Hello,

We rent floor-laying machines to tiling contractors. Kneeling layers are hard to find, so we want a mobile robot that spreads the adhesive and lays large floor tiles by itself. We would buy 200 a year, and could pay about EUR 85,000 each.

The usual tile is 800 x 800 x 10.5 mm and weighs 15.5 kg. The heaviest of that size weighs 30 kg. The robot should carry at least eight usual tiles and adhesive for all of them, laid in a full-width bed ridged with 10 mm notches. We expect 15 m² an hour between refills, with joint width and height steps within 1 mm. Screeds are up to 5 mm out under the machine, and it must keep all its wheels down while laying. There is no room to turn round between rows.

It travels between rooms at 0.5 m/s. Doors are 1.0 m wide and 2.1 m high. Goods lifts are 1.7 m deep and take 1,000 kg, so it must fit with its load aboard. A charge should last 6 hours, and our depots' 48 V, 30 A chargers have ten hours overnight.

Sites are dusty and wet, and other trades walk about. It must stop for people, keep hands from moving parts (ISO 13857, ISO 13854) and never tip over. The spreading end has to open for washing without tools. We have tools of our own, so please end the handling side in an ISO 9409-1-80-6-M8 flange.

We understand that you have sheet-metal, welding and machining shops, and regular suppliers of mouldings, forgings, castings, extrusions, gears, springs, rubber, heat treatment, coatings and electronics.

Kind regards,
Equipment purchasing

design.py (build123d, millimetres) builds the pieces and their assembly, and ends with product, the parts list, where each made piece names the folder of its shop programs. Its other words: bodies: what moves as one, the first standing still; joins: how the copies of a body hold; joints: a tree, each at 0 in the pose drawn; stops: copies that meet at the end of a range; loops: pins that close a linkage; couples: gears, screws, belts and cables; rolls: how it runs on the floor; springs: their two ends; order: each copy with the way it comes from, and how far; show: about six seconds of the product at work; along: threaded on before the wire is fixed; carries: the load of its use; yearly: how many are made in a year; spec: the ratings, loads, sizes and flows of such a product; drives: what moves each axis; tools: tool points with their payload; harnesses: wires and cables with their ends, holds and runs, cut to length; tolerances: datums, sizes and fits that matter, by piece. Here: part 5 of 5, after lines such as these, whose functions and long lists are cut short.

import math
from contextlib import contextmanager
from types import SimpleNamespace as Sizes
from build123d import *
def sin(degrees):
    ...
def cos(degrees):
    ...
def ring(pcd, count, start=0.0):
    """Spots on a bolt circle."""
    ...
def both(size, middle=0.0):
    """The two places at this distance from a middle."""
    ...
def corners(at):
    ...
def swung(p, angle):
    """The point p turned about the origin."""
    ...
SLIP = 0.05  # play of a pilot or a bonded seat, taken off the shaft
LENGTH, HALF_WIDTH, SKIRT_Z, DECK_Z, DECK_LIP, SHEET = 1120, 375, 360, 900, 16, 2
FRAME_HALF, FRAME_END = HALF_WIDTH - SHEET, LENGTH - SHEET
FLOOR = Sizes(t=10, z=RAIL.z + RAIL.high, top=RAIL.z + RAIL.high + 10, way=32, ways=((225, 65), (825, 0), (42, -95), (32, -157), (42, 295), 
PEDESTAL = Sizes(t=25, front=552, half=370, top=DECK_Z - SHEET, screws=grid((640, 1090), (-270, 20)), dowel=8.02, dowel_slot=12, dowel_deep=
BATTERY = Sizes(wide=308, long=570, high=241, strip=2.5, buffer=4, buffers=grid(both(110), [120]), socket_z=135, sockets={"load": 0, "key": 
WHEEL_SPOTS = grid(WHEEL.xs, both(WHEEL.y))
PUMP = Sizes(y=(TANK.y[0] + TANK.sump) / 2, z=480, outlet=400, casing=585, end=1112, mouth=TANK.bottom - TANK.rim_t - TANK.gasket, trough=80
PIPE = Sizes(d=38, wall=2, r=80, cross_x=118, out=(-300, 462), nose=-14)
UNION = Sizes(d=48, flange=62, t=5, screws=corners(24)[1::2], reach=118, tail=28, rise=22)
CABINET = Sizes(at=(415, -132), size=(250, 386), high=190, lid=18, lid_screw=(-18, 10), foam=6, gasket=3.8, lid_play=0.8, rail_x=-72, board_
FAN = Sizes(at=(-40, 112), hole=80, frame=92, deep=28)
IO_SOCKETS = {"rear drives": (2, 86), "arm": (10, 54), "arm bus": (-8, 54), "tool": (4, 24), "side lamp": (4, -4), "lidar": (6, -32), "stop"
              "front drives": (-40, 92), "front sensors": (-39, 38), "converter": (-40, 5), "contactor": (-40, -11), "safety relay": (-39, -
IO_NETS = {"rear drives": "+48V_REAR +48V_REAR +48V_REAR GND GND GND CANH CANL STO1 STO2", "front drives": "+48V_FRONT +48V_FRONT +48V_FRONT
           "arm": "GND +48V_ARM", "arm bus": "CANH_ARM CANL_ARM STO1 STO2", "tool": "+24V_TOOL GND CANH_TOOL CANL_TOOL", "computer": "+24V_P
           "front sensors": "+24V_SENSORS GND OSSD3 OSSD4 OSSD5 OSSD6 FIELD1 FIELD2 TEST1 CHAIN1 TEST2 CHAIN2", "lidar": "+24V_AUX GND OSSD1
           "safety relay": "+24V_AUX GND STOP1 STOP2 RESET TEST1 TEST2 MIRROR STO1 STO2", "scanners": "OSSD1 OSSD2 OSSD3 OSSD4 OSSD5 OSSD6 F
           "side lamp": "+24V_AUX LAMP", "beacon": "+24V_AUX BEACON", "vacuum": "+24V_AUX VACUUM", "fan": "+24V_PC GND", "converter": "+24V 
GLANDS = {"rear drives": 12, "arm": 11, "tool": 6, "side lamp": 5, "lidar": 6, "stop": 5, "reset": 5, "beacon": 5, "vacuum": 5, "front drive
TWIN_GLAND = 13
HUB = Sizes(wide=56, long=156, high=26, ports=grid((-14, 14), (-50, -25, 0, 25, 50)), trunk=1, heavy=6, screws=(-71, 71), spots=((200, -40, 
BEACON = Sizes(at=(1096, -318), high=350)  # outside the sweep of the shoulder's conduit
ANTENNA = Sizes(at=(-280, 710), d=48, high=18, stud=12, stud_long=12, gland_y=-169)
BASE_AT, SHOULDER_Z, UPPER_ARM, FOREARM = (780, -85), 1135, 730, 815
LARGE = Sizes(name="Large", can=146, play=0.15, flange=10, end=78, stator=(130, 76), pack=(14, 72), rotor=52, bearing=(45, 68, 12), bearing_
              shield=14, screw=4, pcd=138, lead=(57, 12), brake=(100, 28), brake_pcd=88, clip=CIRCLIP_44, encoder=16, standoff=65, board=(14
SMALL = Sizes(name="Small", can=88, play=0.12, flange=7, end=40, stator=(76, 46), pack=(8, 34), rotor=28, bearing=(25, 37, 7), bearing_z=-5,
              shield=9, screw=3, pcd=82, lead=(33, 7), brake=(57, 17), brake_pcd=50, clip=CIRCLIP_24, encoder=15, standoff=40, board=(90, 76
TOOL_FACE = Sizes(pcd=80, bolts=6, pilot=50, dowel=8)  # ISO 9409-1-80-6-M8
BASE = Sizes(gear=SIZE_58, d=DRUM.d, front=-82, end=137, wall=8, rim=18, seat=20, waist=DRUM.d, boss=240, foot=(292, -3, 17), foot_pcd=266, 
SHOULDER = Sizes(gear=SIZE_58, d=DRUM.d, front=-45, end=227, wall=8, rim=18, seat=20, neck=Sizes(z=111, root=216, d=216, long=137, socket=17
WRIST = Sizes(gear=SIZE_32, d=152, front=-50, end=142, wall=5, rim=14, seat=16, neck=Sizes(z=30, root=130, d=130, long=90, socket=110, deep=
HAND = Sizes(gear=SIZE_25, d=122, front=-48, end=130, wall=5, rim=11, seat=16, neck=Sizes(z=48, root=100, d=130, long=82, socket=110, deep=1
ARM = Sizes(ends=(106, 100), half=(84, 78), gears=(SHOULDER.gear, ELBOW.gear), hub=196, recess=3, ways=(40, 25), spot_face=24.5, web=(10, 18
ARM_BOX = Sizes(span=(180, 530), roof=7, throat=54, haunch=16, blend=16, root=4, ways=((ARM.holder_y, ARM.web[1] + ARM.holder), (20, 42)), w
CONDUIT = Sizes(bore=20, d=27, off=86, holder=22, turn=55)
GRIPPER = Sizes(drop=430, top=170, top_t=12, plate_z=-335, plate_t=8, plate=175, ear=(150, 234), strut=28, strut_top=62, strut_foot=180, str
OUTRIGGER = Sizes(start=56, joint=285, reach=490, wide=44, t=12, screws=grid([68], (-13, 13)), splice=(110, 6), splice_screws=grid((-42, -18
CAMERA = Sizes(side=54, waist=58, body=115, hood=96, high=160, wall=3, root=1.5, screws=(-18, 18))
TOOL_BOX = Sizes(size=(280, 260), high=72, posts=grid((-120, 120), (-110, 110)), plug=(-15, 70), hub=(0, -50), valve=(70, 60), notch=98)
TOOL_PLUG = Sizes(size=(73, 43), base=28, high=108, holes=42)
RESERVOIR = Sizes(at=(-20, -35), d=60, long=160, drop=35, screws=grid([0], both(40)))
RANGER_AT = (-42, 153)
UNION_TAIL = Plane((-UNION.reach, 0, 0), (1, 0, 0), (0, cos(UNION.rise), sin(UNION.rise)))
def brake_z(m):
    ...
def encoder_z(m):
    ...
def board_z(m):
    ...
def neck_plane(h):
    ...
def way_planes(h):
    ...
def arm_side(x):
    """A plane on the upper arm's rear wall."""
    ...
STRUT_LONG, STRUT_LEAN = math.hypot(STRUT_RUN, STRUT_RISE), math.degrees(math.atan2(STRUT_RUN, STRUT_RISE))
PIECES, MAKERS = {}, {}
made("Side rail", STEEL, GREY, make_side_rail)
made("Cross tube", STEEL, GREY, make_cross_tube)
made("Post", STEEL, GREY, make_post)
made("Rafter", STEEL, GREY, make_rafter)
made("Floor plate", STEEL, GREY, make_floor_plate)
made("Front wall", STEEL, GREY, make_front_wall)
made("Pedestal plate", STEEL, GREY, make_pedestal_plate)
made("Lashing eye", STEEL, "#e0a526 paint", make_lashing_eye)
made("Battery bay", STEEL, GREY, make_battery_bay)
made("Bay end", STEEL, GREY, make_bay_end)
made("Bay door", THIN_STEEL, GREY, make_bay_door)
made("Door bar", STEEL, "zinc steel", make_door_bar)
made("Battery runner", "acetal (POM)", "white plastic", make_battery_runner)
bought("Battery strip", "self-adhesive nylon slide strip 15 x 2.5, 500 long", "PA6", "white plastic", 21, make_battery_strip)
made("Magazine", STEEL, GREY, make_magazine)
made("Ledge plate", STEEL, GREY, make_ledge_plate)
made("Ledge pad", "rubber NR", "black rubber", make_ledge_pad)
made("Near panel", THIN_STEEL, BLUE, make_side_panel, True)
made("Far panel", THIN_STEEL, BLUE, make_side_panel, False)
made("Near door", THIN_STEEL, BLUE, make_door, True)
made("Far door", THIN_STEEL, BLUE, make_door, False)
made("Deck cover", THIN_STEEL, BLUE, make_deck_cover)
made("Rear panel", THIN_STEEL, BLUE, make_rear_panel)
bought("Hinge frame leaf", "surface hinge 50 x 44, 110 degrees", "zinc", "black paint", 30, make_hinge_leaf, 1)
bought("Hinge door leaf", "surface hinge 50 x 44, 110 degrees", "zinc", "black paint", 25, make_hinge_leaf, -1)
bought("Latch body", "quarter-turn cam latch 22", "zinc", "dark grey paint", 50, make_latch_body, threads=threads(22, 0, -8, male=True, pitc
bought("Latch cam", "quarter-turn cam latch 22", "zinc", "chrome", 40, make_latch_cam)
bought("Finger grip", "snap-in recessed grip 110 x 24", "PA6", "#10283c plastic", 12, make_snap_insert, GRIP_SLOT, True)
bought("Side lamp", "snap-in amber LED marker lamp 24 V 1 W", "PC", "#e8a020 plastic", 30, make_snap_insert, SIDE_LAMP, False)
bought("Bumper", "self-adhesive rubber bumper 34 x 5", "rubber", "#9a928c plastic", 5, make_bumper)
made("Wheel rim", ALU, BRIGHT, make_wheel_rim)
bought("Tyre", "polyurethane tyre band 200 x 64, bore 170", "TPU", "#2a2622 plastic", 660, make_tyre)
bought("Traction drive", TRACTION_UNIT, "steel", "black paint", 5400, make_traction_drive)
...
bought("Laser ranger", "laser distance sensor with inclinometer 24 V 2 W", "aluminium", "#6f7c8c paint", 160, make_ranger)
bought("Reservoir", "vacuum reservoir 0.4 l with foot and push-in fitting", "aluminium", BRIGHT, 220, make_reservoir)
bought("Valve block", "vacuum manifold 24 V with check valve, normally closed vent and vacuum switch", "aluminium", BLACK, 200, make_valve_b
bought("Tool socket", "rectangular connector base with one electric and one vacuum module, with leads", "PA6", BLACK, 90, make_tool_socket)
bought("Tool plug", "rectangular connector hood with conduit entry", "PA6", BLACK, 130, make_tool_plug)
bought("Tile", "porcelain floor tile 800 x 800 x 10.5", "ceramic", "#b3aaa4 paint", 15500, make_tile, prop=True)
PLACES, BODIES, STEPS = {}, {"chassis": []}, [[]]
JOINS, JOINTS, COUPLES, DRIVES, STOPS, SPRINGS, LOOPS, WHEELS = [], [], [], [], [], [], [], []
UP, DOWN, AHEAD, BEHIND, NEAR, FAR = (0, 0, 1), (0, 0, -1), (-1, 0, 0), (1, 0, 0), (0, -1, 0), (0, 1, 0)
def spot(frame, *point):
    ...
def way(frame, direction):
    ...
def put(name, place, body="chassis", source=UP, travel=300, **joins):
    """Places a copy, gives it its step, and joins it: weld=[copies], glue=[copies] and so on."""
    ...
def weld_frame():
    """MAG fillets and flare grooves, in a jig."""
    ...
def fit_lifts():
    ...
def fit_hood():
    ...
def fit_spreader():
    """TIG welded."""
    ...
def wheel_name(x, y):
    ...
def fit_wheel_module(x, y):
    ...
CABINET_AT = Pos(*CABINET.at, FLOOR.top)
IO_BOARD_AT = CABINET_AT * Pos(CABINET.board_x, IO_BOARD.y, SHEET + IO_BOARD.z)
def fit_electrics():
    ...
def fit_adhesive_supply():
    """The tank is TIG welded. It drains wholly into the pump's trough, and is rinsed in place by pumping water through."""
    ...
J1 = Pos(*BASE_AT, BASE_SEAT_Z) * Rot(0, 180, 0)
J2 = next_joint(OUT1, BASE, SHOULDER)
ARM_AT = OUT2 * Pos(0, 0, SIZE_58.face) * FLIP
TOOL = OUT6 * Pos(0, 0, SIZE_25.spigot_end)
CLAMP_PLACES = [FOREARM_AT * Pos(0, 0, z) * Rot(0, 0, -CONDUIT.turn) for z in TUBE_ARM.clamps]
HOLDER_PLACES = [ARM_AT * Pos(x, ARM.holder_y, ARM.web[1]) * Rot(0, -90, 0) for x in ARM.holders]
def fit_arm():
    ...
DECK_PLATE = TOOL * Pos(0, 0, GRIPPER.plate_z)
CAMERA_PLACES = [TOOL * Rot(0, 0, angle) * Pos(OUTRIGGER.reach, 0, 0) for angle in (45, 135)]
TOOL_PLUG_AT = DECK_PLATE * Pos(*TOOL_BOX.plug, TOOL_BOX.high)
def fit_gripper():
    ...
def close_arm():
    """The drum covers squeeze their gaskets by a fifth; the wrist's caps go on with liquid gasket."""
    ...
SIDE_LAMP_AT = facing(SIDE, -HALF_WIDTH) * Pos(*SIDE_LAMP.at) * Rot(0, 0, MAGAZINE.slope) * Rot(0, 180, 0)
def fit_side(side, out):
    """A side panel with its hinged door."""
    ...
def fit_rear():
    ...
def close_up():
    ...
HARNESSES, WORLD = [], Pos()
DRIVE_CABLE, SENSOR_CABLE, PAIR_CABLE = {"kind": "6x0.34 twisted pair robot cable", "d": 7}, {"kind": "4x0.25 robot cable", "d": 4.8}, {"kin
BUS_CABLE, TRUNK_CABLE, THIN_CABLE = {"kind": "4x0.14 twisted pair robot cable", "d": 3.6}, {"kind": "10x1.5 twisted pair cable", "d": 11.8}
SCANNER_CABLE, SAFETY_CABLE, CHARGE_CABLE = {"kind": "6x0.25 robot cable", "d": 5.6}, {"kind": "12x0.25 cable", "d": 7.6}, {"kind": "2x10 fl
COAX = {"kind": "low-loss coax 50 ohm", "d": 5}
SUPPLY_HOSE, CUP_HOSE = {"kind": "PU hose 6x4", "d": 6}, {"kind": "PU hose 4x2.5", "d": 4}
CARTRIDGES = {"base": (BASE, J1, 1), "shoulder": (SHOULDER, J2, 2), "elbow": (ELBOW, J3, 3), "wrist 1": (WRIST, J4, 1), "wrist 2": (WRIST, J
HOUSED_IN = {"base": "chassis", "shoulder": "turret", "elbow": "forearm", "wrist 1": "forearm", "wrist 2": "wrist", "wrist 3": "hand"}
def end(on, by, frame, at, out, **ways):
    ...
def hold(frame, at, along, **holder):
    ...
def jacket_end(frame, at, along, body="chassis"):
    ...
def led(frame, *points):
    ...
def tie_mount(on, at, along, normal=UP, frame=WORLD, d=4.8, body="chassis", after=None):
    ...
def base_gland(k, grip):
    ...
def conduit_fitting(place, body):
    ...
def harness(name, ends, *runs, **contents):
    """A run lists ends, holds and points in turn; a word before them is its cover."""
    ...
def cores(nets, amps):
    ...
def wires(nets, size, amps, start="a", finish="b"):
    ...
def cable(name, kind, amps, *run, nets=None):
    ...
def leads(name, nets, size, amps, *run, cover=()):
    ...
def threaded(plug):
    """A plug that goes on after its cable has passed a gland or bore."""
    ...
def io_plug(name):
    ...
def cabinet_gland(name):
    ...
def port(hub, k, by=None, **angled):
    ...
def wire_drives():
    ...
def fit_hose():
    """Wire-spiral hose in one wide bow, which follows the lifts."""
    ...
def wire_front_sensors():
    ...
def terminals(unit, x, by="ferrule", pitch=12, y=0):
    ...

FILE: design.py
def wire_cabinet():
    power, battery = IO_NETS["supply"], PLACES["Battery"][0]
    socket = lambda name, by, **row: {**end("Battery-1", by, battery, (BATTERY.sockets[name], BATTERY.long / 2 + 6, BATTERY.socket_z), FAR, **row), "keyed": "housings of different colours and keys"}
    leads("battery", power, "10 mm2 silicone", 46, socket("load", "SB50", row=BEHIND), (444, 305, 270), (*FLOOR.ways[5], FLOOR.top), (425, 285, 525), (345, 180, 572),
          cabinet_gland("battery"), terminals("Main breaker", -32))
    leads("breaker to contactor", power, "10 mm2 flex", 40, terminals("Main breaker", 32), (362, -8, 545), terminals("Contactor", -6, y=8))
    leads("contactor to board", power, "8 mm2 silicone", 40, terminals("Contactor", 32, y=8), (410, 30, 545), (452, 32, 505), io_plug("supply"))
    leads("breaker to converter", power, "4 mm2 silicone", 6, terminals("Main breaker", 8), (340, -65, 532), terminals("Converter", -14, y=-6))
    leads("converter to board", IO_NETS["converter"], "1.5 mm2 flex", 10, terminals("Converter", 32), (398, -128, 520), io_plug("converter"))
    leads("contactor coil", IO_NETS["contactor"], "0.5 mm2 flex", 0.3, terminals("Contactor", 34, pitch=4, y=-18), (400, -25, 525), (432, -120, 510), io_plug("contactor"), cover=["ties"])
    leads("safety relay", IO_NETS["safety relay"], "0.5 mm2 flex", 0.5, terminals("Safety relay", 32, pitch=4), (396, -176, 542), io_plug("safety relay"))
    leads("scanners", IO_NETS["scanners"], "0.25 mm2 flex", 0.05, terminals("Safety relay", 8, pitch=4), (375, -200, 550), (408, -236, 520), io_plug("scanners"))
    leads("computer", IO_NETS["computer"], "0.5 mm2 flex", 1.7, terminals("Computer", 28, "pluggable 3.81 8", y=-24), (402, -263, 532), io_plug("computer"))
    leads("fan", IO_NETS["fan"], "0.5 mm2 flex", 0.13, end("Cabinet fan-1", "lead", CABINET_AT, (FAN.at[0] + FAN.hole / 2, 20 - CABINET.size[1] / 2, FAN.at[1] - 25), BEHIND), (430, -292, 510), (418, -274, 485), io_plug("fan"))

    floor = lambda x, y, along=BEHIND, **size: tie_mount("Floor plate-1", (x, y, FLOOR.top), along, **size)
    roof = lambda x, y: tie_mount("Pedestal plate-1", (x, y, PEDESTAL.top - PEDESTAL.t), BEHIND, DOWN)
    for name, kind, amps, *run in (
        ("front drives", TRUNK_CABLE, 10, port("Drive hub-1", HUB.trunk, "lead")),
        ("rear drives", TRUNK_CABLE, 10, port("Drive hub-2", HUB.trunk, "lead")),
        ("front sensors", SAFETY_CABLE, 0.7, (200, -125, 600), (120, -85, 595), (66, -5, 545), port("Safety hub-1", HUB.trunk, "lead")),
        ("lidar", SCANNER_CABLE, 0.2, (680, -165, 510), *(floor(x, -150, d=SCANNER_CABLE["d"]) for x in (800, 930)), (1010, -95, 470), (*FLOOR.ways[6], FLOOR.z), (1020, -40, 330), (1012, -8, 275), end("Safety lidar-1", "lead", PLACES["Safety lidar"][0], (-50, 0, -60), AHEAD)),
        ("stop", SENSOR_CABLE, 0.05, (612, -222, 640), (625, -235, 800), roof(705, -245), roof(950, -245), end("Stop button-2", "lead", PLACES["Stop button"][1], (0, 0, -40), DOWN)),
        ("reset", PAIR_CABLE, 0.05, (625, -238, 590), (645, -262, 800), roof(730, -272), roof(950, -272), end("Reset button-1", "lead", PLACES["Reset button"][0], (0, 0, -40), DOWN)),
        ("beacon", PAIR_CABLE, 0.13, (612, -255, 640), (625, -280, 800), roof(705, -300), roof(960, -305), (1066, -315, 845), end("Beacon pole-1", "lead", WORLD, (*BEACON.at, DECK_Z - 10), DOWN)),
        ("vacuum", PAIR_CABLE, 1.7, floor(800, -273), end("Vacuum pump-1", "lead", PLACES["Vacuum pump"][0], (-50, 0, 30), AHEAD)),
    ):
        cable(name, kind, amps, io_plug(name), cabinet_gland(name), *run, nets=IO_NETS[name])
    cable("antenna", COAX, 0, threaded(terminals("Computer", -20, "SMA", y=-35)), (345, -275, 555), (440, -288, 578), cabinet_gland("antenna"),
          *(floor(x, -325, d=COAX["d"]) for x in (760, 900)), (990, -322, 510), (1020, -295, 660), end("Antenna-1", "lead", PLACES["Antenna"][0], (0, 0, -ANTENNA.stud_long), DOWN))
    cable("key switch", PAIR_CABLE, 0.1, end("Key switch-1", "lead", PLACES["Key switch"][0], (0, 0, -40), DOWN), (1000, 296, 490), floor(920, 295), floor(730, 295), floor(545, 295), (490, 304, 462), (458, 314, 458),
          (450, 315, FLOOR.z), (462, 305, 280), threaded(socket("key", "M8 3")))
    cable("charge", CHARGE_CABLE, 30, end("Charge inlet-1", "lead", PLACES["Charge inlet"][0], (0, 0, -36), DOWN), (950, 266, 575), (870, 268, 490), *(floor(x, 268, d=CHARGE_CABLE["d"]) for x in (770, 690)),
          (600, 264, 478), (548, 262, 465), (*FLOOR.ways[8], FLOOR.z), (540, 300, 320), (544, 318, 255), threaded(socket("charge", "SB50", row=BEHIND)), nets="+CHARGE GND")
    return [cabinet_gland("side lamp"), (680, -135, 500), floor(800, -120), floor(930, -80, (1, 1, 0)), floor(1030, 25, (1, 1, 0)), (1080, 90, 437), (1085, 160, 437), floor(1070, 280, FAR)]


def wire_side_lamp(on_floor):
    on_door = [tie_mount("Far door-1", (x, FRAME_HALF, 600), BEHIND, NEAR, body="far door") for x in (940, 720, 500, 300)]
    cable("side lamp", PAIR_CABLE, 0.05, io_plug("side lamp"), *on_floor, (1045, 335, 480), (1015, 350, 560), *on_door, (215, 345, 570), end("Side lamp-1", "lead", SIDE_LAMP_AT, (0, 0, 0), DOWN), nets=IO_NETS["side lamp"])


def driver_plug(name, ref):
    h, _, number = CARTRIDGES[name]
    return {"board": f"{h.gear.motor.name} driver board-{number}", "ref": ref}


def wire_cartridge(name):
    """The leads of motor, brake and encoder go round the edges of the driver."""
    h, at, number = CARTRIDGES[name]
    m, phases = h.gear.motor, "W V U W V U" if h.gear.motor is LARGE else "W V U"
    edge, z, r, spread = m.board[1] / 2, board_z(m), m.brake[0] / 2, m.board[1] / SMALL.board[1]
    leads(f"{name} motor", phases, "AWG16 silicone" if m is LARGE else "AWG18 silicone", 3 * m.amps / len(phases.split()), end(f"{m.name} stator-{number}", "lead", at, (-m.lead[0], 0, m.pack[1] + 3), UP),
          *led(at, (-m.lead[0], 0, brake_z(m) + 3), (-edge - 7 * spread, 0, z), (-edge - 10 * spread, 0, z + 20 * spread), (-edge - 2, 0, z + 30 * spread)), threaded(driver_plug(name, "J5")))
    leads(f"{name} brake", "+48V_BRAKE BRAKE", "AWG26 silicone", 0.3, end(f"{m.name} brake-{number}", "lead", at, (*swung((r, 0), 245), encoder_z(m) - 6), (*swung((1, 0), 245), 0)),
          *led(at, (-16 * spread, -edge - 5, z), (-14 * spread, 2 - edge, z + 20)), driver_plug(name, "J6"))
    leads(f"{name} encoder", "+5V GND ENC_A ENC_B", "AWG28 silicone", 0.15, end(f"{m.name} encoder head-{number}", "lead", at, (0, r, encoder_z(m) + 5), FAR),
          *led(at, (0, edge + 5, z), (0, edge - 2, z + 19)), driver_plug(name, "J7"))


def through_shaft(name):
    """A driver's inner plugs, and the way from their breakout down the cable tube."""
    h, at, _ = CARTRIDGES[name]
    m = h.gear.motor
    z, spread = board_z(m), m.board[1] / SMALL.board[1]
    return [driver_plug(name, ref) for ref in ("J2", "J4")], [jacket_end(at, (2 * spread, -7 * spread, z + 32 * spread), (-0.2, 0.7, -0.7), HOUSED_IN[name]), *led(at, (0, 0, z), (0, 0, h.gear.face))]


def round_edge(name, power="J1"):
    """A driver's outer plugs, and the way from their breakout past a standoff into the neck."""
    h, at, number = CARTRIDGES[name]
    m = h.gear.motor
    z, spread, post = board_z(m), m.board[1] / SMALL.board[1], ring(m.pcd, 4, 45)[3]
    beside = 0.75 * m.screw + 4.8
    stations = [jacket_end(at, (m.board[1] / 2 + 5 * spread, -13 * spread, z + 16 * spread), UP, HOUSED_IN[name]),
                hold(at, (post[0] + beside * cos(30), post[1] + beside * sin(30), z - 20 * spread), UP, tie=f"Standoff M{m.screw}x{m.standoff}-{4 * number}", after=f"{m.name} driver board-{number}")]
    if h.neck:
        stations += led(at, ((m.can / 2 + h.d / 2 - h.wall) / 2, -8, min(h.neck.z + 8, z - 45 * spread)), (h.neck.long - 12, 0, h.neck.z))
    return [driver_plug(name, ref) for ref in (power, "J3")], stations


def daisy_link(name, size, amps, start, finish, *between, cover=(), power="GND +48V"):
    """48 V, CAN and both torque-off lines, from one pair of plugs to the next; between: runs on the way. The bus cable's jacket ends at the breakouts."""
    (first, outward), (last, inward) = start, finish
    ends = dict(zip(("power", "bus", "next_power", "next_bus", "breakout", "next_breakout"), [*first, *last, outward[0], inward[0]]))
    runs = [list(run) for run in between or [[]]]
    runs[0] = [*cover, *outward, *runs[0]]
    runs[-1] = runs[-1] + inward[::-1]
    bus = IO_NETS["arm bus"]
    harness(name, ends, *([plug, outward[0]] for plug in first), *runs, *([inward[0], plug] for plug in last),
            wires=wires(power, size, amps, "power", "next_power") + wires(bus, "0.14 mm2 flex", 0.05, "bus", "breakout") + wires(bus, "0.14 mm2 flex", 0.05, "next_breakout", "next_bus"),
            cables=[{**BUS_CABLE, "from": "breakout", "to": "next_breakout", "cores": cores(bus, 0.05)}])


def wire_arm():
    for name in CARTRIDGES:
        wire_cartridge(name)
    cabinet = [io_plug("arm"), io_plug("arm bus")], [jacket_end(IO_BOARD_AT, (6, IO_SOCKETS["arm"][1], 70), UP), cabinet_gland("arm")]
    daisy_link("arm supply", "AWG12 silicone", 30, cabinet, round_edge("base"), [(612, -106, 630), (612, -122, 790), base_gland(0, GLANDS["arm"])], cover=["braid"], power="GND +48V_ARM>+48V")
    daisy_link("base to shoulder", "AWG12 silicone", 30, through_shaft("base"), round_edge("shoulder"))
    side, hub = (conduit_fitting(ARM_AT * place, "upper arm") for place in (arm_side(ARM.side_way).location, Pos(UPPER_ARM, 0, ARM.web[1])))
    tie = tie_mount("Upper arm-1", (150, 20, ARM.web[1]), BEHIND, frame=ARM_AT, d=9.6, body="upper arm")
    daisy_link("shoulder to elbow", "AWG12 silicone", 25, through_shaft("shoulder"), through_shaft("elbow"),
               [*led(ARM_AT, (10, 2, 38), (50, 12, 50)), tie], ["braid", tie, *led(ARM_AT, (ARM_BOX.span[0] + ARM.wall, *ARM_BOX.ways[1]), (250, 22, 55), (325, 32, 58)), side],
               [f"conduit {CONDUIT.bore}", side, *led(ARM_AT, (357, 185, 62), (405, 240, 75), (520, 248, 100), (635, 170, 135), (715, 50, 130)), hub], [hub])
    put("Arm grommet", ARM_AT * Pos(0, 0, ARM.web[1]), "upper arm", way(ARM_AT, UP), 20, press=["Upper arm-1"])
    daisy_link("elbow to wrist 1", "AWG16 silicone", 12, round_edge("elbow", "J8"), round_edge("wrist 1"), cover=["ties"], power="GND +48V_WRIST>+48V")
    daisy_link("wrist 1 to 2", "AWG16 silicone", 12, through_shaft("wrist 1"), round_edge("wrist 2"))
    daisy_link("wrist 2 to 3", "AWG16 silicone", 7, through_shaft("wrist 2"), round_edge("wrist 3"))


def wire_tool():
    """The gripper's cable and vacuum hose pass the base's cable tube, and go on through the upper arm and outside the forearm in a conduit."""
    ends = {"board": io_plug("tool"), "pump": end("Vacuum pump-1", "fitting", PLACES["Vacuum pump"][0], (24, 0, 86), UP),
            "tool": {**end("Tool socket-1", "heavy-duty", TOOL_PLUG_AT, (0, 0, TOOL_PLUG.high), UP), "drawn": "Tool plug-1", "fitted_in_place": True, "amps": 10}}
    breakout, outlet = hold(WORLD, (600, -40, 740), UP), conduit_fitting(J2 * way_planes(SHOULDER)[0].location, "turret")
    side = ARM_AT * arm_side(ARM.side_holder).location * Rot(0, -90, 0)
    on_side = hold(side, (CONDUIT.holder, 0, 0), UP, by=put("Conduit holder", side, "upper arm", way(side, BEHIND), 20))
    in_arm = [hold(place, (ARM.holder, 0, 0), UP, by=f"Tall conduit holder-{k}") for k, place in enumerate(HOLDER_PLACES, 1)]
    on_forearm = [hold(place, (CONDUIT.off, 0, 0), UP, by=f"Band clamp-{k}") for k, place in enumerate(CLAMP_PLACES, 1)]
    harness("tool", ends, [ends["board"], cabinet_gland("tool"), (590, -115, 610), breakout], [ends["pump"], (950, -255, 600), (760, -150, 625), (625, -50, 660), breakout],
            [breakout, base_gland(1, TWIN_GLAND), *led(J1, (80, 22, 130), (80, 26, 190), (42, 22, 223), (2, 6, 190), (0, 5, 130), (0, 5, BASE.gear.face)), *led(J2, (88, 15, 141), (68, 30, 196), (18, 65, 196)), outlet],
            [f"conduit {CONDUIT.bore}", outlet, *led(J2, (0, 225, 141), (0, 255, 21), (0, 230, -139), (20, 120, -224)), spot(ARM_AT, 0, -20, 115), *in_arm, *led(ARM_AT, (680, -36, 75), (735, -35, 140), (690, 20, 185), (625, 85, 130)), on_side,
             *led(ARM_AT, (540, 106, 30), (440, 85, -30), (400, 10, -90), (470, -40, -140), (575, -70, -165)), *on_forearm,
             *led(TOOL, (405, -200, 90), (340, -310, 10), (265, -395, -55), (180, -410, -65), (110, -345, -40), (50, -215, -20), (0, -75, -25), (-10, 35, -75)), ends["tool"]],
            cables=[{"kind": "4x0.75 twisted pair robot cable", "d": 6, "from": "board", "to": "tool", "cores": cores(IO_NETS["tool"], 3.5)}, {**SUPPLY_HOSE, "from": "pump", "to": "tool"}])

def wire_gripper():
    at, hub, notch, (a, b), (vx, vy) = DECK_PLATE, "Sensor hub-1", TOOL_BOX.notch, (side / 2 for side in TOOL_BOX.size), TOOL_BOX.valve
    angled = lambda k, x, y: port(hub, k, exit=(y, -x, 0))
    for k, (sx, sy) in enumerate(corners(1), 1):
        corner = lambda *points: led(at, *[(sx * x, sy * y, z) for x, y, z in points])
        inside, plug = ([(122, 70, 18), (112, -40, 38)], angled(2 - 2 * sx, sx, 0)) if sy > 0 else ([(90, 105, 22), (45, 115, 38)], angled(2 - sx, 0, -1))
        cable(f"vibrator {k}", THIN_CABLE, 0.6, end(f"Vibrator-{k}", "lead", at, (sx * 155, sy * 135, -20), (sx, -sy, 0)), *corner((182, 110, -20), (190, 100, 0), (165, notch, 8), (a, notch, 8), *inside), plug)
        across = {1: [(92, 98, 48)], 2: [(30, 100, 48), (-70, 100, 20)], 3: [(25, 15, 58), (-85, -5, 25), (-98, -80, 10)], 4: [(92, 15, 52), (98, -80, 10)]}[k]
        cable(f"cup hose {k}", CUP_HOSE, 0, end(f"Cup holder-{k}", "fitting", PLACES["Cup holder"][k - 1], (-20, 0, 36), AHEAD), *corner((170, 175, -59), (135, 175, -55), (108, 192, -30), (100, 188, 2), (notch - 2, 160, 8), (notch - 2, b, 7)),
              *led(at, *across[::-1]), end("Valve block-1", "fitting", at, (vx + 15 * sx, vy + 11 * sy, 30), UP))
    for k, (place, s) in enumerate(zip(CAMERA_PLACES, (1, -1)), 1):
        ties = [hold(place, (x, 0, OUTRIGGER.t + 1.8), BEHIND, tie=f"{bar}-{k}") for bar, x in (("Outrigger tip", -110), ("Outrigger", -300))]
        leads(f"camera light {k}", "+24V_LIGHT GND", "AWG26 silicone", 0.17, end(f"Camera-{k}", "lead", place, (18, 15, -CAMERA.wall - 60), DOWN, row=BEHIND),
              end(f"Camera light-{k}", "JST PH 2", place, (26, -22, 6 - CAMERA.high), UP, row=BEHIND))
        HARNESSES[-1]["after"] = f"Camera-{k}"
        cable(f"camera {k}", THIN_CABLE, 0.35, end(f"Camera-{k}", "lead", place, (0, 0, -CAMERA.wall), UP), *led(place, (-12, 0, 38), (-50, 0, 32)), *ties, *led(place, (-350, s * 32, 5), (-355, s * 28, -70)),
              hold(PLACES["Strut"][k - 1], (0, s * (GRIPPER.strut / 2 + 1.8), STRUT_LONG / 2), UP, tie=f"Strut-{k}"), *led(at, (s * 108, 160, 60), (s * 105, 155, 18), (s * 105, b, 8), (s * 80, 100, 20), (s * 30, 88, 40)), angled(7 - s, 0, 1))
    cable("ranger", THIN_CABLE, 0.1, end("Laser ranger-1", "lead", at, (RANGER_AT[0] - 22, RANGER_AT[1] + 4, 22), AHEAD), *led(at, (-89, b, 8), (-70, 60, 30)), angled(9, 0, 1))
    cable("valve", THIN_CABLE, 0.2, end("Valve block-1", "lead", at, (vx - 20, vy - 20, 22), NEAR), angled(5, 0, 1))
    cable("tool socket", SENSOR_CABLE, 3.5, end("Tool socket-1", "lead", TOOL_PLUG_AT, (0, 0, -6), DOWN), angled(7, 0, 1))
    cable("reservoir hose", SUPPLY_HOSE, 0, end("Valve block-1", "fitting", at, (vx, vy, 0), DOWN), *led(at, (vx + 5, vy - 8, -36), (98, 5, -48)),
          end("Reservoir-1", "fitting", PLACES["Reservoir"][0], (RESERVOIR.long / 2, 0, -RESERVOIR.drop), BEHIND))
    cable("valve hose", SUPPLY_HOSE, 0, end("Tool socket-1", "fitting", TOOL_PLUG_AT, (16, 0, -6), DOWN), end("Valve block-1", "fitting", at, (vx - 30, vy + 10, 16), AHEAD))


# ---------------------------------------------------------------- The whole, stage by stage
weld_frame()
fit_lifts()
for wheel_spot in WHEEL_SPOTS:
    fit_wheel_module(*wheel_spot)
fit_electrics()
fit_adhesive_supply()
fit_rear()
wire_drives()
wire_front_sensors()
fit_hood()
fit_spreader()
fit_hose()
lamp_holds = wire_cabinet()
fit_arm()
wire_arm()
fit_gripper()
wire_tool()
close_arm()
fit_side("far", FAR)
wire_side_lamp(lamp_holds)
close_up()


def copies(name):
    shape = MAKERS[name]()
    return [place * shape for place in PLACES[name]]


if __name__ == "__main__":
    assembly = Compound(children=[
        *copies("Side rail"),  # Side rail
        *copies("Cross tube"),  # Cross tube
        *copies("Post"),  # Post
        *copies("Rafter"),  # Rafter
        *copies("Floor plate"),  # Floor plate
        *copies("Front wall"),  # Front wall
        *copies("Pedestal plate"),  # Pedestal plate
        *copies("Lashing eye"),  # Lashing eye
        *copies("Battery bay"),  # Battery bay
        *copies("Bay end"),  # Bay end
        *copies("Bay door"),  # Bay door
        *copies("Door bar"),  # Door bar
        *copies("Battery runner"),  # Battery runner
        *copies("Battery strip"),  # Battery strip
        *copies("Magazine"),  # Magazine
        *copies("Ledge plate"),  # Ledge plate
        *copies("Ledge pad"),  # Ledge pad
        *copies("Near panel"),  # Near panel
        *copies("Far panel"),  # Far panel
        *copies("Near door"),  # Near door
        *copies("Far door"),  # Far door
        *copies("Deck cover"),  # Deck cover
        *copies("Rear panel"),  # Rear panel
        *copies("Hinge frame leaf"),  # Hinge frame leaf
        *copies("Hinge door leaf"),  # Hinge door leaf
        *copies("Latch body"),  # Latch body
        *copies("Latch cam"),  # Latch cam
        *copies("Finger grip"),  # Finger grip
        *copies("Side lamp"),  # Side lamp
        *copies("Bumper"),  # Bumper
        *copies("Wheel rim"),  # Wheel rim
        *copies("Tyre"),  # Tyre
        *copies("Traction drive"),  # Traction drive
        *copies("Traction output"),  # Traction output
        *copies("Fork"),  # Fork
        *copies("Shroud"),  # Shroud
        *copies("Slewing inner ring"),  # Slewing inner ring
        *copies("Slewing outer ring"),  # Slewing outer ring
        *copies("Wheel mount"),  # Wheel mount
        *copies("Steering disc"),  # Steering disc
        *copies("Idler gear"),  # Idler gear
        *copies("Steering pinion"),  # Steering pinion
        *copies("Idler bush"),  # Idler bush
        *copies("Idler pin"),  # Idler pin
        *copies("End washer"),  # End washer
        *copies("Steering drive"),  # Steering drive
        *copies("Steering shaft"),  # Steering shaft
        *copies("Guide pole"),  # Guide pole
        *copies("Guide sleeve"),  # Guide sleeve
        *copies("Guide bush"),  # Guide bush
        *copies("Pole cap"),  # Pole cap
        *copies("Wheel spring"),  # Wheel spring
        *copies("Tank shell"),  # Tank shell
        *copies("Tank back"),  # Tank back
        *copies("Tank end"),  # Tank end
        *copies("Tank ear"),  # Tank ear
        *copies("Tank outlet"),  # Tank outlet
        *copies("Tank gasket"),  # Tank gasket
        *copies("Tank grid"),  # Tank grid
        *copies("Grid screw"),  # Grid screw
        *copies("Tank lid"),  # Tank lid
        *copies("Adhesive pump"),  # Adhesive pump
        *copies("Pump rotor"),  # Pump rotor
        *copies("Feed pipe"),  # Feed pipe
        *copies("Spreader box"),  # Spreader box
        *copies("Spreader gate"),  # Spreader gate
        *copies("Spreader end"),  # Spreader end
        *copies("Comb"),  # Comb
        *copies("Inlet pipe"),  # Inlet pipe
        *copies("Receiver post"),  # Receiver post
        *copies("Receiver plate"),  # Receiver plate
        *copies("Hanger"),  # Hanger
        *copies("Skid"),  # Skid
        *copies("Auger shaft"),  # Auger shaft
        *copies("Right flight"),  # Right flight
        *copies("Left flight"),  # Left flight
        *copies("Auger drive"),  # Auger drive
        *copies("Auger hub"),  # Auger hub
        *copies("Auger bearing"),  # Auger bearing
        *copies("Junction box"),  # Junction box
        *copies("Laser receiver"),  # Laser receiver
        *copies("Hose coupling"),  # Hose coupling
        *copies("Hose union"),  # Hose union
        *copies("Gate knob"),  # Gate knob
        *copies("Weld nut"),  # Weld nut
        *copies("Gate latch base"),  # Gate latch base
        *copies("Gate latch lever"),  # Gate latch lever
        *copies("Latch keeper"),  # Latch keeper
        *copies("Level sensor"),  # Level sensor
        *copies("Lift rail"),  # Lift rail
        *copies("Lift slide"),  # Lift slide
        *copies("Ball screw"),  # Ball screw
        *copies("Ball nut"),  # Ball nut
        *copies("Lift bearing inner"),  # Lift bearing inner
        *copies("Lift bearing outer"),  # Lift bearing outer
        *copies("Lift motor"),  # Lift motor
        *copies("Lift motor shaft"),  # Lift motor shaft
        *copies("Pulley"),  # Pulley
        *copies("Set screw"),  # Set screw
        *copies("Lift belt"),  # Lift belt
        *copies("Screw nut"),  # Screw nut
        *copies("Pinned leg"),  # Pinned leg
        *copies("Slotted leg"),  # Slotted leg
        *copies("Pivot pin"),  # Pivot pin
        *copies("Pivot washer"),  # Pivot washer
        *copies("Disc spring pair"),  # Disc spring pair
        *copies("Lift shelf"),  # Lift shelf
        *copies("Lift hood"),  # Lift hood
        *copies("Near cheek"),  # Near cheek
        *copies("Far cheek"),  # Far cheek
        *copies("Work light"),  # Work light
        *copies("Battery"),  # Battery
        *copies("Cabinet"),  # Cabinet
        *copies("Cabinet lid"),  # Cabinet lid
        *copies("Cabinet gasket"),  # Cabinet gasket
        *copies("Lid washer"),  # Lid washer
        *copies("DIN rail"),  # DIN rail
        *copies("Main breaker"),  # Main breaker
        *copies("Contactor"),  # Contactor
        *copies("Converter"),  # Converter
        *copies("Safety relay"),  # Safety relay
        *copies("Computer"),  # Computer
        *copies("IO board"),  # IO board
        *copies("Cabinet fan"),  # Cabinet fan
        *copies("Cabinet filter"),  # Cabinet filter
        *copies("Drive hub"),  # Drive hub
        *copies("Safety hub"),  # Safety hub
        *copies("Sensor hub"),  # Sensor hub
        *copies("Vacuum pump"),  # Vacuum pump
        *copies("Corner scanner"),  # Corner scanner
        *copies("Safety lidar"),  # Safety lidar
        *copies("Beacon pole"),  # Beacon pole
        *copies("Beacon dome"),  # Beacon dome
        *copies("Stop button"),  # Stop button
        *copies("Reset button"),  # Reset button
        *copies("Charge inlet"),  # Charge inlet
        *copies("Antenna"),  # Antenna
        *copies("Key switch"),  # Key switch
        *copies("Ring nut"),  # Ring nut
        *copies("Gland 5"),  # Gland 5
        *copies("Gland nut M12"),  # Gland nut M12
        *copies("Gland 6"),  # Gland 6
        *copies("Gland 8"),  # Gland 8
        *copies("Gland nut M20"),  # Gland nut M20
        *copies("Gland 11"),  # Gland 11
        *copies("Gland 12"),  # Gland 12
        *copies("Gland 15"),  # Gland 15
        *copies("Gland 13"),  # Gland 13
        *copies("Tie mount"),  # Tie mount
        *copies("Floor grommet"),  # Floor grommet
        *copies("Wall grommet"),  # Wall grommet
        *copies("Arm grommet"),  # Arm grommet
        *copies("Hub washer"),  # Hub washer
        *copies("Clinch nut"),  # Clinch nut
        *copies("Lock nut"),  # Lock nut
        *copies("Base dowel"),  # Base dowel
        *copies("Tool dowel"),  # Tool dowel
        *copies("Large stator"),  # Large stator
        *copies("Large rotor"),  # Large rotor
        *copies("Large bearing inner"),  # Large bearing inner
        *copies("Large bearing outer"),  # Large bearing outer
        *copies("Large brake"),  # Large brake
        *copies("Large brake disc"),  # Large brake disc
        *copies("Large encoder head"),  # Large encoder head
        *copies("Large motor code ring"),  # Large motor code ring
        *copies("Large output code ring"),  # Large output code ring
        *copies("Large end shield"),  # Large end shield
        *copies("Large rotor shaft"),  # Large rotor shaft
        *copies("Large circlip"),  # Large circlip
        *copies("Large cable tube"),  # Large cable tube
        *copies("Large driver board"),  # Large driver board
        *copies("Small stator"),  # Small stator
        *copies("Small rotor"),  # Small rotor
        *copies("Small bearing inner"),  # Small bearing inner
        *copies("Small bearing outer"),  # Small bearing outer
        *copies("Small brake"),  # Small brake
        *copies("Small brake disc"),  # Small brake disc
        *copies("Small encoder head"),  # Small encoder head
        *copies("Small motor code ring"),  # Small motor code ring
        *copies("Small output code ring"),  # Small output code ring
        *copies("Small end shield"),  # Small end shield
        *copies("Small rotor shaft"),  # Small rotor shaft
        *copies("Small circlip"),  # Small circlip
        *copies("Small cable tube"),  # Small cable tube
        *copies("Small driver board"),  # Small driver board
        *copies("Shoulder cable tube"),  # Shoulder cable tube
        *copies("Size 58 reducer case"),  # Size 58 reducer case
        *copies("Size 58 flexspline"),  # Size 58 flexspline
        *copies("Size 58 wave generator"),  # Size 58 wave generator
        *copies("Size 58 lip seal"),  # Size 58 lip seal
        *copies("Size 58 motor can"),  # Size 58 motor can
        *copies("Size 50 reducer case"),  # Size 50 reducer case
        *copies("Size 50 flexspline"),  # Size 50 flexspline
        *copies("Size 50 wave generator"),  # Size 50 wave generator
        *copies("Size 50 motor can"),  # Size 50 motor can
        *copies("Size 32 reducer case"),  # Size 32 reducer case
        *copies("Size 32 flexspline"),  # Size 32 flexspline
        *copies("Size 32 wave generator"),  # Size 32 wave generator
        *copies("Size 32 lip seal"),  # Size 32 lip seal
        *copies("Size 32 motor can"),  # Size 32 motor can
        *copies("Size 25 reducer case"),  # Size 25 reducer case
        *copies("Size 25 flexspline"),  # Size 25 flexspline
        *copies("Size 25 wave generator"),  # Size 25 wave generator
        *copies("Size 25 lip seal"),  # Size 25 lip seal
        *copies("Size 25 motor can"),  # Size 25 motor can
        *copies("Turret flange"),  # Turret flange
        *copies("Wrist flange"),  # Wrist flange
        *copies("Tool flange"),  # Tool flange
        *copies("Base housing"),  # Base housing
        *copies("Shoulder housing"),  # Shoulder housing
        *copies("Elbow housing"),  # Elbow housing
        *copies("Wrist housing"),  # Wrist housing
        *copies("Hand housing"),  # Hand housing
        *copies("Drum cover"),  # Drum cover
        *copies("Drum gasket"),  # Drum gasket
        *copies("Wrist cap"),  # Wrist cap
        *copies("Hand cap"),  # Hand cap
        *copies("Upper arm"),  # Upper arm
        *copies("Upper arm cover"),  # Upper arm cover
        *copies("Forearm flange"),  # Forearm flange
        *copies("Forearm tube"),  # Forearm tube
        *copies("Forearm nose"),  # Forearm nose
        *copies("Band clamp"),  # Band clamp
        *copies("Conduit fitting"),  # Conduit fitting
        *copies("Tall conduit holder"),  # Tall conduit holder
        *copies("Conduit holder"),  # Conduit holder
        *copies("Top plate"),  # Top plate
        *copies("Pilot ring"),  # Pilot ring
        *copies("Strut"),  # Strut
        *copies("Lower plate"),  # Lower plate
        *copies("Press box"),  # Press box
        *copies("Press pad"),  # Press pad
        *copies("Tool box"),  # Tool box
        *copies("Cup plate"),  # Cup plate
        *copies("Outrigger"),  # Outrigger
        *copies("Outrigger tip"),  # Outrigger tip
        *copies("Outrigger splice"),  # Outrigger splice
        *copies("Camera housing"),  # Camera housing
        *copies("Isolator"),  # Isolator
        *copies("Vibrator"),  # Vibrator
        *copies("Cup holder"),  # Cup holder
        *copies("Cup lip"),  # Cup lip
        *copies("Camera"),  # Camera
        *copies("Camera light"),  # Camera light
        *copies("Laser ranger"),  # Laser ranger
        *copies("Reservoir"),  # Reservoir
        *copies("Valve block"),  # Valve block
        *copies("Tool socket"),  # Tool socket
        *copies("Tool plug"),  # Tool plug
        *copies("Tile"),  # Tile
        *copies("Cap screw M3x10"),  # Cap screw M3x10
        *copies("Cap screw M6x8"),  # Cap screw M6x8
        *copies("Cap screw M3x14"),  # Cap screw M3x14
        *copies("Cap screw M4x22"),  # Cap screw M4x22
        *copies("Cap screw M6x20"),  # Cap screw M6x20
        *copies("Cap screw M5x40"),  # Cap screw M5x40
        *copies("Cap screw M4x10"),  # Cap screw M4x10
        *copies("Cap screw M6x16"),  # Cap screw M6x16
        *copies("Cap screw M6x18"),  # Cap screw M6x18
        *copies("Cap screw M8x20"),  # Cap screw M8x20
        *copies("Button screw M5x12"),  # Button screw M5x12
        *copies("Cap screw M12x30"),  # Cap screw M12x30
        *copies("Cap screw M5x20"),  # Cap screw M5x20
        *copies("Cap screw M6x25"),  # Cap screw M6x25
        *copies("Cap screw M8x65"),  # Cap screw M8x65
        *copies("Cap screw M5x12"),  # Cap screw M5x12
        *copies("Cap screw M6x12"),  # Cap screw M6x12
        *copies("Standoff M3x12"),  # Standoff M3x12
        *copies("Button screw M3x8"),  # Button screw M3x8
        *copies("Cap screw M4x12"),  # Cap screw M4x12
        *copies("Cap screw M5x16"),  # Cap screw M5x16
        *copies("Sunk screw M5x10"),  # Sunk screw M5x10
        *copies("Cap screw M8x18"),  # Cap screw M8x18
        *copies("Button screw M6x12"),  # Button screw M6x12
        *copies("Button screw M4x12"),  # Button screw M4x12
        *copies("Button screw M5x10"),  # Button screw M5x10
        *copies("Button screw M4x6"),  # Button screw M4x6
        *copies("Button screw M4x10"),  # Button screw M4x10
        *copies("Cap screw M4x35"),  # Cap screw M4x35
        *copies("Standoff M4x65"),  # Standoff M4x65
        *copies("Cap screw M4x55"),  # Cap screw M4x55
        *copies("Button screw M4x8"),  # Button screw M4x8
        *copies("Cap screw M10x65"),  # Cap screw M10x65
        *copies("Cap screw M12x35"),  # Cap screw M12x35
        *copies("Cap screw M12x40"),  # Cap screw M12x40
        *copies("Sunk screw M8x35"),  # Sunk screw M8x35
        *copies("Cap screw M8x50"),  # Cap screw M8x50
        *copies("Cap screw M6x22"),  # Cap screw M6x22
        *copies("Sunk screw M5x16"),  # Sunk screw M5x16
        *copies("Standoff M3x40"),  # Standoff M3x40
        *copies("Cap screw M3x40"),  # Cap screw M3x40
        *copies("Cap screw M6x30"),  # Cap screw M6x30
        *copies("Sunk screw M5x20"),  # Sunk screw M5x20
        *copies("Cap screw M4x30"),  # Cap screw M4x30
        *copies("Standoff M4x75"),  # Standoff M4x75
        *copies("Standoff M4x70"),  # Standoff M4x70
        *copies("Sunk screw M8x22"),  # Sunk screw M8x22
        *copies("Sunk screw M8x25"),  # Sunk screw M8x25
        *copies("Button screw M6x16"),  # Button screw M6x16
        *copies("Button screw M6x22"),  # Button screw M6x22
        *copies("Cap screw M8x25"),  # Cap screw M8x25
        *copies("Cap screw M5x18"),  # Cap screw M5x18
        *copies("Button screw M5x8"),  # Button screw M5x8
        *copies("Sunk screw M5x12"),  # Sunk screw M5x12
    ])


def arm(*angles):
    return dict(zip(CARTRIDGES, angles))


def steering(angle):
    return {f"{wheel_name(*at)} steering": angle for at in WHEEL_SPOTS}


def neck_fits():
    """Sockets and spigots are held close, so that they go together and the radial screws can shut their play."""
    sockets = {name: (spot(neck_plane(h).location, h.neck.socket / 2, 0, h.neck.long - h.neck.deep / 2), list(both(SLIP / 2)))
               for name, h in (("Shoulder housing", SHOULDER), ("Wrist housing", WRIST), ("Hand housing", HAND))}
    spigots = {name: ([(h.gear.spigot - SLIP) / 2, 0, (h.front + h.gear.spigot_end) / 2], "js7") for name, h in (("Turret flange", BASE), ("Wrist flange", WRIST))}
    return {name: {"features": [{"at": at, "size": size}]} for name, (at, size) in {**sockets, **spigots}.items()}


product = {
    "name": "Floor tile laying robot",
    "yearly": 200,
    "pieces": PIECES,
    "bodies": BODIES,
    "joins": JOINS,
    "joints": JOINTS,
    "stops": STOPS,
    "loops": LOOPS,
    "couples": COUPLES,
    "springs": SPRINGS,
    "drives": DRIVES,
    "tolerances": neck_fits(),
    # With the magazine empty, a tile far out to the side or rear tips the machine, and so does a sudden stop of the bare arm stretched out to the rear.
    # So a safety-rated zone must always hold wrist and tool point within 1700 of the base's axis, ahead of it, with the base within 45 degrees
    # of straight ahead. Only while the vacuum switch reports no tile may they leave that sector, and then stay within 1200 of the axis
    "tools": [{"on": "Press pad-1", "at": spot(TOOL, 0, 0, -GRIPPER.drop), "payload_kg": 30}],
    "rolls": {"along": [1, 0, 0], "wheels": WHEELS},
    # Battery 48 V, 243 Ah, charged at 30 A through the inlet in the rear panel; the key switch closes its main relay. Behind the breaker's two poles:
    #   48 V drive rail, 40 A, through the contactor to the IO board and its three 30 A fuses. A drive's supply current follows its power, which the computer shares out
    #     arm: "arm supply" and five daisy links to the six driver boards, in silicone wire good for 38 A and, behind the elbow's 12 A fuse, for 21 A.
    #       Each board drives its motor (20 A or 8 A, half as much again at peak) and its brake (fused 1 A), and reads its dual encoder
    #     "front drives" to the front hub: two traction servos with brakes (10 A at full speed, 2 A at laying speed), two steering servos (5 A, at a standstill),
    #       two lift servos with brakes (2.5 A), and "spreader" to its junction box: auger (2.5 A), two laser receivers, two level sensors
    #     "rear drives" to the rear hub: two traction servos, two steering servos, the adhesive pump (18 A; 22 A with the wheels at laying speed)
    #   24 V rail, 10 A, from the converter to the IO board and its four 4 A fuses
    #     "computer" and "fan"; "front sensors" to the safety hub: two corner scanners, front stop button, work light
    #     "tool" to the gripper's hub: four vibrators, two cameras with lights, ranger, valve block with vacuum switch
    #     "lidar", "safety relay", and the board's outputs "beacon", "side lamp" and "vacuum"
    #   CAN: three lines, each ended with 120 ohm at both ends: IO board to wrist 3, IO board to the gripper's hub, and front hub to rear hub
    #   WLAN to the operator's tablet: "antenna", a coax from the computer's SMA socket to the antenna on the rear panel
    #   Stop: the two buttons in series, the rear lidar and each corner scanner have their own two-channel inputs on the safety relay, whose outputs hold the contactor and the STO lines of all drives.
    #     Without them the gate drivers and the brake coils are cut in hardware. They come back only on the reset button, and only if the contactor's mirror contact has closed.
    #     The relay picks the scanners' short fields while the reset button is held, so that the robot can creep away from a wall
    "harnesses": HARNESSES,
    "order": STEPS[0],
    "show": [
        {"move": arm(1.3, -23.7, 27.8, 18.1, -5.3, 0.2), "seconds": 1},  # at the magazine
        {"move": {**arm(0.7, -23.9, 20.2, 25.9, -5, 0.8), "roll": 250, "pump": 720, "auger": 480}, "seconds": 0.8},  # the tile comes off the stack while the bed is combed out
        {"move": {**arm(0, 0, 0, 0, 0, 0), "roll": 500, "pump": 1440, "auger": 960}, "seconds": 0.8},
        {"move": {**arm(6, 16.8, -21.1, -4.7, 5.8, 7.9), "roll": 800, "pump": 2160, "auger": 1440}, "seconds": 1.2},  # carried forward
        {"move": arm(-2.6, 48.7, -33.7, -25.5, 0, 2.6), "seconds": 1},  # levelled and aligned
        {"move": arm(-2.5, 56.1, -38.8, -27.8, 0, 2.5), "seconds": 0.8},  # pressed into the bed
        {"move": {**arm(-2.5, 14, -21.7, -2.8, 0, 2.5), "near lift": 75, "far lift": 75, **steering(90)}, "seconds": 1.5},  # ready to change lane
        {"move": {**arm(0, 0, 0, 0, 0, 0), "near lift": 0, "far lift": 0, **steering(0)}, "seconds": 1},
    ],
    "carries": [{"on": ["Magazine-1"], "newtons": 1620}, {"on": ["Tank shell-1"], "newtons": 740}, {"on": [f"Cup holder-{k}" for k in (1, 2, 3, 4)], "newtons": 300}],
    "spec": {"grams": 666000, "size": [None, None, 1950], "volts": 48, "watts": 1400, "run_hours": 6, "mates": [["Tool flange-1", f"PCD {TOOL_FACE.pcd}"]],
             "flows": [{"of": "tile adhesive", "bar": 4, "in": [PUMP.outlet + 40, PUMP.y, PUMP.z], "out": spot(Pos(0, *PIPE.out) * UNION_TAIL.location, 0, 0, UNION.tail - 3)}]},
}
